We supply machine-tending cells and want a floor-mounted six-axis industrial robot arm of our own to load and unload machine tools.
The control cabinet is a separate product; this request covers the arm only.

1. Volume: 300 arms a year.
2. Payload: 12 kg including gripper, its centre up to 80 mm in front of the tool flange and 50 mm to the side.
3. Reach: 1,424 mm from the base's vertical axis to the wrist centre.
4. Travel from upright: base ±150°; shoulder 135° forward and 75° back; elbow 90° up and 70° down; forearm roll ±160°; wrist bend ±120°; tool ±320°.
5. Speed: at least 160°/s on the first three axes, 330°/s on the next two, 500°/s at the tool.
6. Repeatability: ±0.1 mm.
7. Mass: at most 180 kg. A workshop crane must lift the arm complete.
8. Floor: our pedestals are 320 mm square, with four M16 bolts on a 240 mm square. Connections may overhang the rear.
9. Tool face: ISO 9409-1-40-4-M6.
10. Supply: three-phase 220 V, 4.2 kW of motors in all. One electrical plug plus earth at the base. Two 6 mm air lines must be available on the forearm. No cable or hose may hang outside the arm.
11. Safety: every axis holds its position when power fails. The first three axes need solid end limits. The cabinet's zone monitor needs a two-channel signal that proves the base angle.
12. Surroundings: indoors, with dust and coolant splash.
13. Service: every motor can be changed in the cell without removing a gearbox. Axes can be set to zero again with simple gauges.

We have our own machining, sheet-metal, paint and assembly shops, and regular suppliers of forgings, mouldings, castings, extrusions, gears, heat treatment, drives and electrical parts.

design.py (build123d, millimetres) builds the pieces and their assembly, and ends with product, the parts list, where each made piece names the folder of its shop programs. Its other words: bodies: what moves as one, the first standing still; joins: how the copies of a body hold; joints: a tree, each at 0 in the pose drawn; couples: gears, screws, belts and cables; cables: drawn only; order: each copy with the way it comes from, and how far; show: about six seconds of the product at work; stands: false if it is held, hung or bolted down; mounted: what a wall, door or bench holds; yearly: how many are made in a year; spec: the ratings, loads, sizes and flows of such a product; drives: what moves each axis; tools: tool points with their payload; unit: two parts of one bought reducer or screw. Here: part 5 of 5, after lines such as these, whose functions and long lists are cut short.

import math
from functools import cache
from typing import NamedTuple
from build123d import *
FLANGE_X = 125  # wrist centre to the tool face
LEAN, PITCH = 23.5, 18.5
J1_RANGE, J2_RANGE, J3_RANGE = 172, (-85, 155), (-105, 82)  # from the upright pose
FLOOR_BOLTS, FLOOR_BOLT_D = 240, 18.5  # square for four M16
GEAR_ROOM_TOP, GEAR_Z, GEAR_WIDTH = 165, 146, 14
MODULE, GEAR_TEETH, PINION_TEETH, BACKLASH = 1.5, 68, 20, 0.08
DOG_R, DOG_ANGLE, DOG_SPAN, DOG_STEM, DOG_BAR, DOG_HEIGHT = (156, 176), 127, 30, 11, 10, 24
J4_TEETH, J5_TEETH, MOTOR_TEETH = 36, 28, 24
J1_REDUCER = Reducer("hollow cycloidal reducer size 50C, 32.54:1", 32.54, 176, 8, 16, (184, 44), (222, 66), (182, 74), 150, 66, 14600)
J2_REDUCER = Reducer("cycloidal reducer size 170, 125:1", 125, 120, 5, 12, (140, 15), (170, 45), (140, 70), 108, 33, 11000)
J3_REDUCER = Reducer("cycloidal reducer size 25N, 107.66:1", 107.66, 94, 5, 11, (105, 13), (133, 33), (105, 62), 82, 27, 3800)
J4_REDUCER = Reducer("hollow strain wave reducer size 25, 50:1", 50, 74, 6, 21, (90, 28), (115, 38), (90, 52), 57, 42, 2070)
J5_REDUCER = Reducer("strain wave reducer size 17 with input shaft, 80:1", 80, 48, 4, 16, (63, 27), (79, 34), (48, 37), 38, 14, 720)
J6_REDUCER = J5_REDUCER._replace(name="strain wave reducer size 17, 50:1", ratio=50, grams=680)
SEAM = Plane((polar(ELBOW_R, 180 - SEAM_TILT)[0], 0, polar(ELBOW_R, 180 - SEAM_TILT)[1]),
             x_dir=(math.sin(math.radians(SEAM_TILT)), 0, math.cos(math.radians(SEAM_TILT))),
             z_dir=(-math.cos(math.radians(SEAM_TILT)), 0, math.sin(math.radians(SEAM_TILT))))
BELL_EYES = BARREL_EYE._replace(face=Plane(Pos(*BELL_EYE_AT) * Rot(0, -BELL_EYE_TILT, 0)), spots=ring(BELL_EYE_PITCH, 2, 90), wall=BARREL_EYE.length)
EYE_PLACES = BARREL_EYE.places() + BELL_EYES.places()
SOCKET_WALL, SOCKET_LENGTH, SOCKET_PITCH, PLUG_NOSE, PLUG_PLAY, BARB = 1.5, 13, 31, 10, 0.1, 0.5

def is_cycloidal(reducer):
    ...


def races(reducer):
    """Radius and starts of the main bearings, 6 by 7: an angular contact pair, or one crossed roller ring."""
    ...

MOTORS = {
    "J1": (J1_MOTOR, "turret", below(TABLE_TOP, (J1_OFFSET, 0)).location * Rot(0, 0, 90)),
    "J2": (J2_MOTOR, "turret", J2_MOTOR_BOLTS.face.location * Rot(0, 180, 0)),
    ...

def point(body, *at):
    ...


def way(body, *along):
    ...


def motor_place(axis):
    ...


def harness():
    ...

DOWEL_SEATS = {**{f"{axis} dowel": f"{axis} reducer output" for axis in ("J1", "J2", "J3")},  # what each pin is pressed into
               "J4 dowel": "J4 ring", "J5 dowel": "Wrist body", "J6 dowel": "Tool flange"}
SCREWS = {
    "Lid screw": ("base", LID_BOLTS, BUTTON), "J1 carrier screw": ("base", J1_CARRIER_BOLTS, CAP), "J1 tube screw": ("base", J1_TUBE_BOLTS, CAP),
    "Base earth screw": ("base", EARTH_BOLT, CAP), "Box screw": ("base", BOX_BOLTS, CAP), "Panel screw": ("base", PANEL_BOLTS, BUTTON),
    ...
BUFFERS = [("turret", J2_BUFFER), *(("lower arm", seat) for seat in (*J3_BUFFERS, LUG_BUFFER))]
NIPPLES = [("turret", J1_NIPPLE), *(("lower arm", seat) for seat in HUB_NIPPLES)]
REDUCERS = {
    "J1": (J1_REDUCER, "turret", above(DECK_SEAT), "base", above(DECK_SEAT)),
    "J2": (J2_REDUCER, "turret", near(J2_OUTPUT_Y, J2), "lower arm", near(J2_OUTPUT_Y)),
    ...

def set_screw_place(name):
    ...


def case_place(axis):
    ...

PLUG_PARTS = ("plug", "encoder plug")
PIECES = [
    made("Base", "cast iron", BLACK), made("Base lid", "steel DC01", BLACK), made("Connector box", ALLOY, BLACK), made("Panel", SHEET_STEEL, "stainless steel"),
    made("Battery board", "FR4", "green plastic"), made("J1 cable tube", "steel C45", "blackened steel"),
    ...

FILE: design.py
TWICE = ["Air inlet", "Air outlet", "Inlet nut", "Outlet nut", "Lithium cell", "Zone dog", "Stop pad", "Side cover", "Panel earth washer", "Hub O-ring",
         *(f"{axis} motor bearing" for axis in MOTORS)]
COUNTS = {**dict.fromkeys(TWICE, 2), "Board spacer": 4, "Dog washer": 4, "J4 spacer": 3, "Grease nipple": len(NIPPLES), "Eye plug": len(EYE_PLACES),
          **{name: len(SCREWS[name][1].spots) for name in SCREWS},
          **{f"{axis} main bearing": len(races(REDUCERS[axis][0])[1]) for axis in REDUCERS}}


def copies(*names):
    return [copy for name in names for copy in ([name] if name[-2] == "-" else [f"{name}-{k + 1}" for k in range(COUNTS.get(name, 1))])]


SPINNING = {
    "J1 gear": ["J1 reducer input", "Centre gear", "Gear screw", "Gear bearing inner ring"],
    "J1 rotor": ["J1 rotor", "J1 pinion", "Pinion washer", "Pinion screw"],
    "J2 rotor": ["J2 rotor", "J2 reducer input", "J2 input screw"], "J3 rotor": ["J3 rotor", "J3 reducer input", "J3 input screw"],
    "J4 input": ["J4 reducer input", "J4 pulley", "J4 pulley set screw"], "J4 rotor": ["J4 rotor", "J4 motor pulley", "J4 motor set screw"],
    "J5 input": ["J5 reducer input", "J5 pulley", "J5 pulley set screw"], "J5 rotor": ["J5 rotor", "J5 motor pulley", "J5 motor set screw"],
    "J6 rotor": ["J6 rotor", "J6 reducer input", "J6 input screw"],
}
LINKS = {
    "base": ["Base"],
    "turret": ["Turntable", "Zone dog", "Turret stop", "Stop pad", "Turret", "Dome", "Shoulder cover", "Shoulder duct plate", "Shoulder felt ring",
               "Turret clip", "Harness clip-1", "Shoulder duct", "Stop buffer-1", "Dog washer", "Grease nipple-1", "Eye plug",
               "Gear bearing outer ring", "Tube seal", "J1 shaft seal", "J2 shaft seal", "J1 O-ring", "J2 O-ring"],
    "lower arm": ["Lower arm", "Hatch", "Stop buffer-2", "Stop buffer-3", "Stop buffer-4", "Harness clip-3", "Hub O-ring", "Grease nipple-2", "Grease nipple-3"],
    "elbow": ["Elbow housing", "Elbow cap", "Rear cover", "Elbow duct plate", "Elbow felt ring", "Harness clip-2", "Elbow duct", "J3 shaft seal", "J3 O-ring",
              "J4 O-ring", "J4 belt", "J4 spacer",
              "J4 motor plate"],
    "forearm": ["Forearm", "J4 ring", "J4 cable tube", "Fork plug", "Top plate", "Air outlet", "Outlet nut", "Cable clip", "Side cover", "J5 belt",
                "J5 motor plate", "Wrist journal", "Wrist bearing inner ring", "Socket clip", "J6 socket", "J6 encoder socket", "J6 plug",
                "J6 encoder plug"],
    "wrist": ["Wrist body", "Wrist bearing outer ring", "J6 motor flange", "J6 shaft seal", "Wrist nose", "Flange seal", "Lead tube", "Lead bush"],
    "flange": ["Tool flange", "Flange wiper", "Flange O-ring"],
}


def link_copies(body):
    """A link's own pieces, with the parts of drives and the screws that ride on it."""
    return copies(*LINKS[body],
                  *(f"{axis} {part}" for axis in MOTORS if MOTORS[axis][1] == body
                    for part in ("motor", "motor bearing", "brake", "encoder", "reducer case", "main bearing", *PLUG_PARTS * (axis != "J6"))),
                  *(f"{axis} reducer output" for axis in REDUCERS if REDUCERS[axis][3] == body),
                  *(name for name in SCREWS if SCREWS[name][0] == body and not any(name in names for names in SPINNING.values())))


def hinge(name, parent, child, place, along, travel=None):
    """along is the axis in the parent link's frame."""
    return {"name": name, "type": "hinge", "on": parent, "moves": child, "at": place.position, "axis": way(parent, *along),
            **({"range": travel} if travel else {})}


X, Y, Z = (1, 0, 0), (0, 1, 0), (0, 0, 1)
REAR, NEAR, DOWN = (-1, 0, 0), (0, -1, 0), (0, 0, -1)


def put(names, body="base", along=Z, travel=60, **more):
    return {"put": copies(*names.split(", ")), "from": way(body, *along), "travel": travel, **more}


def fasten(name, travel=0):
    body, bolts, _ = SCREWS[name]
    return put(name, body, bolts.face.z_dir, travel or bolts.length + 2)


def fasten_from_side(name):
    """Screws under the turntable come in sideways, and then go up."""
    bolts = SCREWS[name][1]
    return [{"put": [copy], "path": [(0, 0, -bolts.length - DOG_HEIGHT - 2),
                                     (0, math.copysign(220, place.position.Y), 0) if abs(place.position.Y) > 50 else (80, 0, 0)]}
            for copy, place in zip(copies(name), bolts.places())]


def tighten(name, key):
    place = set_screw_place(key)
    return put(name, along=(place * Pos(0, 0, 1)).position - place.position, travel=16)


def built_aside(name, steps, body, along, travel):
    return [{"group": name, "steps": steps}, {"put": [f"@{name}"], "from": way(body, *along), "travel": travel}]


def motor_unit(axis):
    return ", ".join(f"{axis} {part}" for part in ("motor", "rotor", "motor bearing", "brake", "encoder"))


def reducer_unit(axis):
    return ", ".join(f"{axis} {part}" for part in ("reducer case", "reducer output", "main bearing", "reducer input"))


def plug_in(axis, *path):
    """The harness's two plugs go into a motor; path leads on from there, in the motor's link, to the open."""
    body, along = MOTORS[axis][1], (motor_place(axis) * Pos(0, 0, PLUG_NOSE + 1)).position - motor_place(axis).position
    return [{"put": copies(f"{axis} {part}"), "path": [along, *(way(body, *move) for move in path)]} for part in PLUG_PARTS]


def screw_in_buffer(k):
    body, seat = BUFFERS[k]
    return put(f"Stop buffer-{k + 1}", body, seat.face.z_dir, 12)


def sealed_reducer(axis, body, along):
    """A reducer with its O-ring, and with its dowel if its carrier holds that; along is the way to its input side."""
    dowel = [fasten(f"{axis} dowel")] if is_cycloidal(REDUCERS[axis][0]) else []
    return [put(reducer_unit(axis)), put(f"{axis} O-ring", body, along, 40, in_place="opened"), *dowel]


def output_torque(axis, stage, efficiency):
    """Rated and peak torque at a joint, from its motor and its whole ratio."""
    torque = MOTORS[axis][0].torque * REDUCERS[axis][0].ratio * stage * efficiency
    return torque, 3 * torque


def drive(axis, stage, efficiency, limits, speed):
    """limits are the reducer's own rated and peak torques."""
    rated, peak = (int(min(pair)) for pair in zip(output_torque(axis, stage, efficiency), limits))
    return {"joint": axis, "by": copies(f"{axis} motor", f"{axis} rotor"), "rated": rated, "peak": peak, "speed": speed, "brake": True}


ORDER = [
    # The base is bolted to a stand that is open underneath
    put("Base"), put("Base stop"), fasten("Base stop screw"), fasten("J1 drain plug"), put("Drain O-ring", travel=120),
    *built_aside("J1 reducer", sealed_reducer("J1", "base", Z), "base", Z, 130), fasten("J1 carrier screw"), put("J1 seal"),
    *built_aside("J1 tube", [put("J1 cable tube"), put("Tube O-ring", travel=130, in_place="opened")], "base", DOWN, 200),
    fasten("J1 tube screw"), put("Zone sensor"), put("Sensor lock nut"),
    put("Centre gear"), fasten("Gear screw"), put("Gear bearing inner ring, Gear bearing outer ring"),
    *built_aside("turntable", [put("Turntable"), put("Tube seal", along=DOWN), put("J1 shaft seal"), put("Zone dog", along=DOWN), put("Dog washer"),
                               fasten("Dog screw")], "base", Z, 70),
    fasten("J1 case screw"), fasten("J1 grease plug"), put("Grease nipple-1"),
    # In service the J1 motor comes out through the mouth under the dome, and its seal stays; a ratchet with an extension reaches its two front screws
    *built_aside("J1 motor", [put(motor_unit("J1")), put("J1 pinion", along=DOWN), put("Pinion washer", along=DOWN), fasten("Pinion screw")], "base", Z, 60),
    fasten("J1 motor screw", 135),
    *built_aside("turret", [put("Turret"), fasten("Turret dowel"), screw_in_buffer(0), put("Eye plug-1"),
                            put("Eye plug-2, Eye plug-3", along=BELL_EYES.face.z_dir)], "base", Z, 170),
    *fasten_from_side("Turret screw"),
    {"group": "turret stop", "steps": [put("Turret stop"), put("Stop pad-1", along=Y), put("Stop pad-2", along=NEAR)]},
    {"put": ["@turret stop"], "path": [(0, 0, -12), (60, 0, 0)]}, *fasten_from_side("Turret stop screw"),
    put("J2 shaft seal", along=NEAR), *built_aside("J2 reducer", sealed_reducer("J2", "turret", NEAR), "base", Y, 120), fasten("J2 case screw"),
    fasten("J2 grease plug"),
    put(motor_unit("J2"), along=NEAR, travel=100), fasten("J2 motor screw"), fasten("J2 input screw"),
    # The harness is drawn up the J1 tube, laid in its loop, clamped and plugged into J1 and J2; the rest of it hangs out of the turret's port
    {"put": copies("Turret clip"), "path": [(50, 0, 0), (0, 0, 160)]}, fasten("Turret clip screw", 150), *plug_in("J1", (-50, 30, 0), (0, 0, 100)), *plug_in("J2"),
    # Under the base the slit bush is opened, laid round the bundle and pushed up into the tube; then the lid closes the well
    put("Harness bush", along=DOWN, travel=90), put("Base lid", along=DOWN, travel=10), fasten("Lid screw"),
    put("Dome", along=REAR, travel=240), {"put": copies("Dome screw")[-1:], "path": [(0, 0, 50), (0, -120, 0)]},
    {**fasten("Dome screw", 230), "put": copies("Dome screw")[:-1]}, put("Shoulder cover", along=NEAR, travel=180), fasten("Shoulder cover screw"),
    *built_aside("lower arm", [put("Lower arm"), put("Hub O-ring", along=NEAR), put("Grease nipple-2, Grease nipple-3", along=Y, travel=120),
                               *map(screw_in_buffer, (1, 2, 3))], "base", Y, 150),
    fasten("J2 carrier screw"),
    *built_aside("elbow", [
        put("Elbow housing"), put("J3 shaft seal", along=NEAR, travel=80),
        *built_aside("J3 reducer", sealed_reducer("J3", "elbow", NEAR), "elbow", Y, 190), fasten("J3 case screw"), fasten("J3 grease plug"),
        put(motor_unit("J3"), along=NEAR, travel=110), fasten("J3 motor screw"), fasten("J3 input screw"),
        *built_aside("J4 drive", [*sealed_reducer("J4", "elbow", REAR), put("J4 pulley", "elbow", REAR), tighten("J4 pulley set screw", "j4_pulley"),
                                  put("J4 spacer", "elbow", REAR)], "elbow", X, 100),
        fasten("J4 case screw"), put("J4 belt", "elbow", REAR, 220),
        # The motor goes in with its plate swung up and the belt slack; 4 N m on the plate gives each span 55 N
        *built_aside("J4 motor", [put(motor_unit("J4")), put("J4 motor plate", "elbow", X), fasten("J4 motor screw"), put("J4 motor pulley", "elbow", X),
                                  tighten("J4 motor set screw", "j4_motor_pulley")], "elbow", REAR, 240),
        fasten("J4 plate screw", 240),
    ], "base", NEAR, 150),
    fasten("J3 carrier screw"),
    put("J4 cable tube", "elbow", X, 110), *built_aside("ring", [put("J4 ring"), put("J4 dowel", "elbow", REAR, 30)], "elbow", X, 60),
    put("Forearm", "elbow", X), fasten("J4 output screw"), put("Fork plug", "elbow", X, 200),
    *built_aside("wrist body", [put("Wrist body"), put("J5 dowel", along=NEAR, travel=20)], "elbow", X, 140),
    put(reducer_unit("J5"), along=NEAR), fasten("J5 case screw"), fasten("J5 output screw"),
    # The J6 motor's flying leads are fed out through the bearing's seat ahead of it
    *built_aside("J6 motor", [put("J6 motor flange"), put("J6 shaft seal", "elbow", REAR), put(motor_unit("J6"), "elbow", REAR), fasten("J6 motor screw")],
                 "elbow", X, 130),
    put(reducer_unit("J6"), "elbow", X), fasten("J6 case screw"), fasten("J6 input screw", 40),
    # Tube, bearing and journal go over the leads' sockets, one socket after the other; the slit bush is laid round the leads
    put("Lead tube", along=Y), put("Lead bush", along=Y), put("Wrist bearing inner ring, Wrist bearing outer ring", along=Y), put("Wrist journal", along=Y),
    fasten("Journal screw"),
    *built_aside("nose", [put("Wrist nose"), put("Flange seal", "elbow", X, 10)], "elbow", X, 60), fasten("Nose screw"),
    *built_aside("tool flange", [put("Tool flange"), put("J6 dowel", "elbow", REAR, 15), put("Flange wiper", "elbow", REAR, 30),
                                 put("Flange O-ring", "elbow", REAR, 10, in_place="opened")], "elbow", X, 40), fasten("Flange screw"),
    *built_aside("J5 motor", [put(motor_unit("J5")), put("J5 motor plate", along=NEAR), fasten("J5 motor screw")], "base", NEAR, 135),
    fasten("J5 plate screw"),
    put("J5 pulley", along=NEAR), tighten("J5 pulley set screw", "j5_pulley"), put("J5 belt", along=NEAR), put("J5 motor pulley", along=NEAR),
    tighten("J5 motor set screw", "j5_motor_pulley"),
    # The rest of the harness is pulled in, with one plug after another through the J4 tube; it is clamped and plugged in, and the covers close
    *built_aside("shoulder plate", [put("Shoulder duct plate"), put("Shoulder felt ring", along=NEAR)], "base", Y, 60), fasten("Shoulder port screw"),
    put("Harness clip-1", along=Y), fasten("Shoulder clip screw"),
    put("Shoulder duct", along=Y), fasten("Shoulder duct screw"),
    *built_aside("elbow plate", [put("Elbow duct plate"), put("Elbow felt ring", along=NEAR)], "base", Y, 60), fasten("Elbow port screw"),
    put("Harness clip-2", along=Y), fasten("Elbow clip screw"), put("Elbow duct", along=Y), fasten("Elbow duct screw"),
    {"put": ["Harness clip-3"], "path": [way("lower arm", 5.5, 0, 0), (0, -70, 0)]}, fasten("Arm clip screw", 60),
    *plug_in("J3", (0, 0, 60)), *plug_in("J4", (0, 13, 0), (-150, 0, 0)), *plug_in("J5", (-30, 0, 0), (0, 100, 0)),
    put("Cable clip", along=Y, travel=130), fasten("Neck clip screw", 130),
    *built_aside("J6 sockets", [put("Socket clip"), put("J6 socket, J6 encoder socket", "elbow", X)], "base", Y, 30), fasten("Bay clip screw"),
    {"put": copies("J6 plug", "J6 encoder plug"), "path": [way("elbow", -12, 0, 0), (0, 30, 0)]},
    put("Hatch", along=NEAR), fasten("Hatch screw"), put("Elbow cap", along=NEAR, travel=90), fasten("Cap screw"),
    put("Rear cover", "elbow", SEAM.z_dir), fasten("Rear cover screw"),
    *built_aside("top plate", [put("Top plate"), put("Air outlet", "elbow", Z), put("Outlet nut", "elbow", DOWN)], "elbow", Z, 60), fasten("Top plate screw"),
    put("Side cover-1", along=NEAR), fasten("Belt cover screw"), put("Side cover-2", along=Y), fasten("Cable cover screw"),
    put("Base earth washer", travel=10), fasten("Base earth screw"),
    put("Connector box", along=REAR), fasten("Box screw"), put("Board spacer", along=REAR), put("Battery board", along=REAR), fasten("Board screw"),
    put("Battery holder", along=REAR), fasten("Holder screw"), put("Lithium cell", along=REAR),
    # The earth stud is locked on the bare panel, where a socket reaches its nut
    *built_aside("panel", [put("Panel"), put("Earth terminal", along=X), put("Panel earth washer-2", along=X), fasten("Panel earth screw"),
                           *(put(name, along=REAR) for name in ("Earth lock nut", "Plant earth terminal", "Panel earth washer-1", "Earth nut")),
                           put("Harness socket, Harness hood", along=REAR), fasten("Socket screw"), put("Air inlet", along=REAR), put("Inlet nut", along=X)],
                 "base", REAR, 60),
    fasten("Panel screw"),
]

product = {
    "name": "Six-axis industrial robot arm, 12 kg",
    "yearly": 300,
    "pieces": {name: piece for group in PIECES for name, piece in group.items()},
    "bodies": {**{body: link_copies(body) for body in LINKS}, **{body: copies(*names) for body, names in SPINNING.items()}},
    "joins": [
        ["Gear bearing inner ring-1", "Centre gear-1", "press"], ["Wrist bearing outer ring-1", "Wrist body-1", "press"],
        ["Harness bush-1", "J1 cable tube-1", "press"], ["Lead tube-1", "Wrist body-1", "press"], ["Lead bush-1", "Lead tube-1", "press"],
        ["Flange seal-1", "Wrist nose-1", "press"], ["Flange wiper-1", "Tool flange-1", "glue"],
        ["Shoulder felt ring-1", "Shoulder duct plate-1", "glue"], ["Elbow felt ring-1", "Elbow duct plate-1", "glue"],
        ["Tube seal-1", "Turntable-1", "press"], ["J1 shaft seal-1", "Turntable-1", "press"], ["J2 shaft seal-1", "Turret-1", "press"],
        ["J3 shaft seal-1", "Elbow housing-1", "press"], ["Fork plug-1", "Forearm-1", "press"], ["Turret dowel-1", "Turret-1", "press"],
        ["J1 seal-1", "Base-1", "press"], ["J6 shaft seal-1", "J6 motor flange-1", "press"], *([pad, "Turret stop-1", "glue"] for pad in copies("Stop pad")),
        *([*copies(dowel, seat), "press"] for dowel, seat in DOWEL_SEATS.items()),
        *([f"{axis} {plug}-1", f"{axis} {part}-1", "snap"] for axis in MOTORS if MOTORS[axis][0].plug for plug, part in zip(PLUG_PARTS, ("brake", "encoder"))),
        *([copy, "Socket clip-1", "clamp"] for copy in copies("J6 socket", "J6 encoder socket")),
        *([cell, "Battery holder-1", "snap"] for cell in copies("Lithium cell")),
    ],
    # The ranges are the controller's. The three main axes have a stop just beyond each end
    "joints": [
        hinge("J1", "base", "turret", case_place("J1"), Z, [-J1_RANGE, J1_RANGE]),
        hinge("J2", "turret", "lower arm", case_place("J2"), Y, [LEAN + end for end in J2_RANGE]),
        hinge("J3", "lower arm", "elbow", case_place("J3"), Y, [PITCH - LEAN + end for end in J3_RANGE]),
        hinge("J4", "elbow", "forearm", case_place("J4"), X, [-180, 180]),
        hinge("J5", "forearm", "wrist", case_place("J5"), Y, [-135, 135]),
        hinge("J6", "wrist", "flange", case_place("J6"), X, [-360, 360]),
        hinge("J1 gear", "turret", "J1 gear", Pos(0, 0, GEAR_ROOM_TOP), Z),
        hinge("J4 input", "elbow", "J4 input", case_place("J4") * Pos(0, 0, J4_REDUCER.spigot[1]), X),
        hinge("J5 input", "forearm", "J5 input", case_place("J5") * Pos(0, 0, J5_REDUCER.spigot[1]), Y),
        *(hinge(f"{axis} rotor", MOTORS[axis][1], f"{axis} rotor", motor_place(axis), along) for axis, along in zip(MOTORS, (Z, Y, Y, X, Y, X))),
    ],
    "couples": [
        {"follows": "J1 gear", "drive": "J1", "ratio": -J1_REDUCER.ratio, "between": copies("J1 reducer input", "J1 reducer output"), "unit": True},
        {"follows": "J1 rotor", "drive": "J1 gear", "ratio": -GEAR_TEETH / PINION_TEETH, "between": copies("J1 pinion", "Centre gear")},
        {"follows": "J2 rotor", "drive": "J2", "ratio": J2_REDUCER.ratio, "between": copies("J2 reducer input", "J2 reducer output"), "unit": True},
        {"follows": "J3 rotor", "drive": "J3", "ratio": -J3_REDUCER.ratio, "between": copies("J3 reducer input", "J3 reducer output"), "unit": True},
        {"follows": "J4 input", "drive": "J4", "ratio": -J4_REDUCER.ratio, "between": copies("J4 reducer input", "J4 reducer output"), "unit": True},
        {"follows": "J4 rotor", "drive": "J4 input", "between": copies("J4 motor pulley", "J4 pulley"), "belt": "J4 belt-1"},
        {"follows": "J5 input", "drive": "J5", "ratio": -J5_REDUCER.ratio, "between": copies("J5 reducer input", "J5 reducer output"), "unit": True},
        {"follows": "J5 rotor", "drive": "J5 input", "between": copies("J5 motor pulley", "J5 pulley"), "belt": "J5 belt-1"},
        {"follows": "J6 rotor", "drive": "J6", "ratio": -J6_REDUCER.ratio, "between": copies("J6 reducer input", "J6 reducer output"), "unit": True},
    ],
    "drives": [
        drive("J1", GEAR_TEETH / PINION_TEETH, 0.8, (490, 1225), 180), drive("J2", 1, 0.8, (495, 1237), 180), drive("J3", 1, 0.8, (245, 612), 200),
        drive("J4", J4_TEETH / MOTOR_TEETH, 0.7, (39, 98), 375), drive("J5", J5_TEETH / MOTOR_TEETH, 0.7, (29, 56), 375), drive("J6", 1, 0.7, (21, 44), 600),
    ],
    "tools": [{"on": "Tool flange-1", "at": point("wrist", FLANGE_X, 0, 0), "payload_kg": 12}],
    # Supply rails, all from the control cabinet through the harness connector:
    # - motor power, 3 x 220 V from six drives: J1 6 A, J2 11 A, J3 5 A, J4 1.6 A, J5 1.6 A, J6 1.1 A, three times that at peak;
    #   one screened orange cable to each motor's power plug: 4 x 1.5 mm2 for J2, 4 x 1 for J1 and J3, 4 x 0.34 for the others;
    #   a phase takes four 10 A contacts of the connector for J2 (33 A peak), two for J1 (18 A) and J3 (15 A), and one for the others: 33 contacts
    # - brakes, 24 V, 0.3 to 0.8 A each, from the drives' brake outputs; one pair in each orange cable: 12 contacts
    # - encoders, 5 V, 0.1 A each, and RS-485 from each drive's feedback input; one screened green cable to each motor's encoder plug: 24 contacts
    # - encoder back-up, 3.6 V, 0.2 mA, from the two cells: two red leads and a black one to the battery board, where each cell has a resistor and a diode;
    #   a grey lead, spliced behind the connector to one pair in each green cable
    # - zone sensor, 24 V, 20 mA, with two pulse-tested outputs to a two-channel safety input; black four-core lead: 4 contacts, which makes 73 of the 75.
    #   It is the reference switch of the cabinet's zone monitor, which takes J1's angle from the absolute encoder: both outputs must be on over each dog
    #   and off elsewhere. A signal that is missing, misplaced or on one channel only stops the drives; after power-up J1 creeps until a dog has proved its angle
    # - protective earth: green-yellow lead from the connector to the panel's stud, a screw on the foot, and a core in each orange cable;
    #   these cores and the screens end on the connector's earth frame
    # Each drive limits its motor's current and trips on overload.
    # The stop buttons are on the cabinet and the pendant; they cut the drives' torque and the brakes' 24 V. Two blue 6 mm tubes carry air to the forearm.
    # The cables are robot cables for a twist of 360 degrees a metre; the loops in the turret, the arm's hub and the cable bay keep J1, J2 and J5 under that.
    # Each cable is drawn on the middle line of its way, without the spare length at its plugs and behind the panel
    "cables": harness(),
    "order": ORDER,
    "show": [
        {"move": {"J1": -50, "J2": 55, "J3": 10, "J5": 45}, "seconds": 1.4},
        {"move": {"J2": 85, "J3": -5, "J5": 30, "J6": 90}, "seconds": 0.8},
        {"move": {"J2": 40, "J3": -10}, "seconds": 0.7},
        {"move": {"J1": 125, "J4": 90, "J5": 70, "J6": -180}, "seconds": 1.5},
        {"move": {"J2": 70, "J3": -20, "J4": 0, "J5": 58}, "seconds": 0.8},
        {"move": {"J1": 0, "J2": 0, "J3": 0, "J5": 0, "J6": 0}, "seconds": 1.4},
    ],
    "stands": False,
    "mounted": ["Base-1"],
    "spec": {"grams": 150000, "volts": 220, "watts": 4200, "mates": [["Tool flange-1", "PCD 40"], ["Base-1", f"holes {FLOOR_BOLTS}"]],
             "loads": [{"on": "Tool flange-1", "newtons": 118, "way": DOWN}]},
}
